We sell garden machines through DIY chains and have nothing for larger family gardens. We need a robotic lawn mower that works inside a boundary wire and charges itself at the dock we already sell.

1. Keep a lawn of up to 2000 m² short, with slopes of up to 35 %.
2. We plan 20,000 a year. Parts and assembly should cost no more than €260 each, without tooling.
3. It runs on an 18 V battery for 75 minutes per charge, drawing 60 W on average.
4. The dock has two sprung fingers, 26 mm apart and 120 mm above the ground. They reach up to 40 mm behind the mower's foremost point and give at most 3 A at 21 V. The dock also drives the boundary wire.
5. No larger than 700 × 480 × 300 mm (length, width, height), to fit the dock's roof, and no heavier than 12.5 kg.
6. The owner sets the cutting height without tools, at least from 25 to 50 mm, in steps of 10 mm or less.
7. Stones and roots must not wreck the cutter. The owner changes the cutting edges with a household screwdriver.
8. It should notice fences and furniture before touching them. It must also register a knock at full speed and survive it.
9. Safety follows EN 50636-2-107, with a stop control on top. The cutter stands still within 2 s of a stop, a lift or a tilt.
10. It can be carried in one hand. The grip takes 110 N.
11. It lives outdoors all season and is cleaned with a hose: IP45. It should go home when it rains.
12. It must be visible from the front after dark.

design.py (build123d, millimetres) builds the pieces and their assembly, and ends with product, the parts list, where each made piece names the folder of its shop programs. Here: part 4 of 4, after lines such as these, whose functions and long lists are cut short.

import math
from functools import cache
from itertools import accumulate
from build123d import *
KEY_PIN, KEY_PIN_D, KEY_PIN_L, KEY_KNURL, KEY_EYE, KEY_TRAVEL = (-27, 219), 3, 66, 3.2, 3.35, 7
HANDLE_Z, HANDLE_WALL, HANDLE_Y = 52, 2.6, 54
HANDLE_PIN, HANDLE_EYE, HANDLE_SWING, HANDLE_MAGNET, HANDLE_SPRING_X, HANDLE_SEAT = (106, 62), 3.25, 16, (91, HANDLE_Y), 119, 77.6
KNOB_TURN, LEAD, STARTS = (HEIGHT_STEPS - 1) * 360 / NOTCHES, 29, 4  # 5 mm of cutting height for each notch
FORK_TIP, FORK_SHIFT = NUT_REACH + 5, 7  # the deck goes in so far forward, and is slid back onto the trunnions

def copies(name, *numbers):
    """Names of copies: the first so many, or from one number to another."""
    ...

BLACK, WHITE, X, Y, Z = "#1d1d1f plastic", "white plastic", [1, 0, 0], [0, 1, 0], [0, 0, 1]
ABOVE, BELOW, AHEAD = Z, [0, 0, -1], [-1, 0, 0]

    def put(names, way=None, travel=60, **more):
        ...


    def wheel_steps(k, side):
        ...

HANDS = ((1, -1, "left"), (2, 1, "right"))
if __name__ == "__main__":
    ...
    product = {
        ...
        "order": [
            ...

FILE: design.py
            put("@deck", path=[[-FORK_SHIFT, 0, 0], [0, 0, -170]]), put(copies("Bracket screw", 4), BELOW),
            put("Disc hub-1", BELOW, 40), put("Set screw-1", AHEAD, 20),
            {"group": "disc", "steps": [put("Cutting disc-1"), put(copies("Blade insert", 3), BELOW, 20), put(copies("Blade", 3), BELOW, 20),
                                        put(copies("Blade screw", 3), BELOW, 20)]},
            put("@disc", BELOW, 40), put(copies("Disc screw", 3), BELOW, 40),
            put("Front cover-1", BELOW), put(copies("Front screw", 4), BELOW),
            {"group": "nose", "steps": [put("Charge nose-1"), put(copies("Charge contact", 2), ABOVE, 20), put(copies("Contact screw", 2), ABOVE, 40)]},
            put("@nose", BELOW, 100), put(copies("Nose screw", 2), BELOW, 30),
            {"group": "battery", "steps": [put("Battery-1"), put("Battery pad-1", ABOVE, 20)]}, put("@battery", BELOW, 90),
            put("Hatch gasket-1", BELOW, 30), put("Battery hatch-1", BELOW, 30), put(copies("Hatch screw", 4), BELOW, 40),
            {"group": "handle", "steps": [put("Handle-1"), put(["Handle magnet-1", *copies("Handle spring", 2)], ABOVE, 30)]},
            put("@handle", BELOW, 40), *(put(f"Handle pin-{k}", [0, side, 0], 30) for k, side, _ in HANDS),
            *wheel_steps(1, -1), *wheel_steps(2, 1),
            put(copies("Shell post", 4), ABOVE), put(copies("Post screw", 8), ABOVE),
            *({"group": f"{hand} pod", "steps": [put(f"{hand.title()} pod-1"), put(f"Transducer boot-{k}", AHEAD, 20), put(f"Transducer-{k}", AHEAD, 20)]}
              for k, _, hand in HANDS),
            {"group": "lamp", "steps": [put("Lamp lens-1"), put("Lamp board-1", X, 20)]},
            {"group": "cover", "steps": [put("Top cover-1"), put("@lamp", AHEAD, 30)]},
            {"group": "shell", "steps": [put("Shell-1"), put(["Bump magnet-1", "Tail magnet-1", *copies("Shell insert", 4)], BELOW, 140), put("@cover", ABOVE, 110),
                                         put("@left pod", ABOVE), put("@right pod", ABOVE), put([*copies("Cover screw", 8), *copies("Pod screw", 4)], BELOW, 190)]},
            put("Loom plug-1", ABOVE, 20), put("@shell", ABOVE, 220), put(copies("Shell screw", 4), BELOW, 120),
        ],
        "show": [
            {"move": {"height": KNOB_TURN / 2}, "seconds": 1.2},
            {"move": {"roll": 350, "cutter": 2160}, "seconds": 2.2, "steady": True},
            {"move": {"bump": 12, "cutter": 2520}, "seconds": 0.3},
            {"move": {"bump": 0, "left swivel": 180, "right swivel": 180, "cutter": 3240}, "seconds": 0.7},
            {"move": {"roll": 150, "cutter": 4320}, "seconds": 1.2, "steady": True},
            {"move": {"stop": KEY_TRAVEL}, "seconds": 0.3},
            {"move": {"stop": 0, "carry": HANDLE_SWING}, "seconds": 0.4},
        ],
        "spec": {"size": [610, 425, 255], "grams": 11000, "volts": 18, "watts": 60, "ip": 45, "run_hours": 1.25,
                 "loads": [{"on": "Handle-1", "newtons": 110, "way": Z, "at": [124, 0, HANDLE_Z]}]},
    }
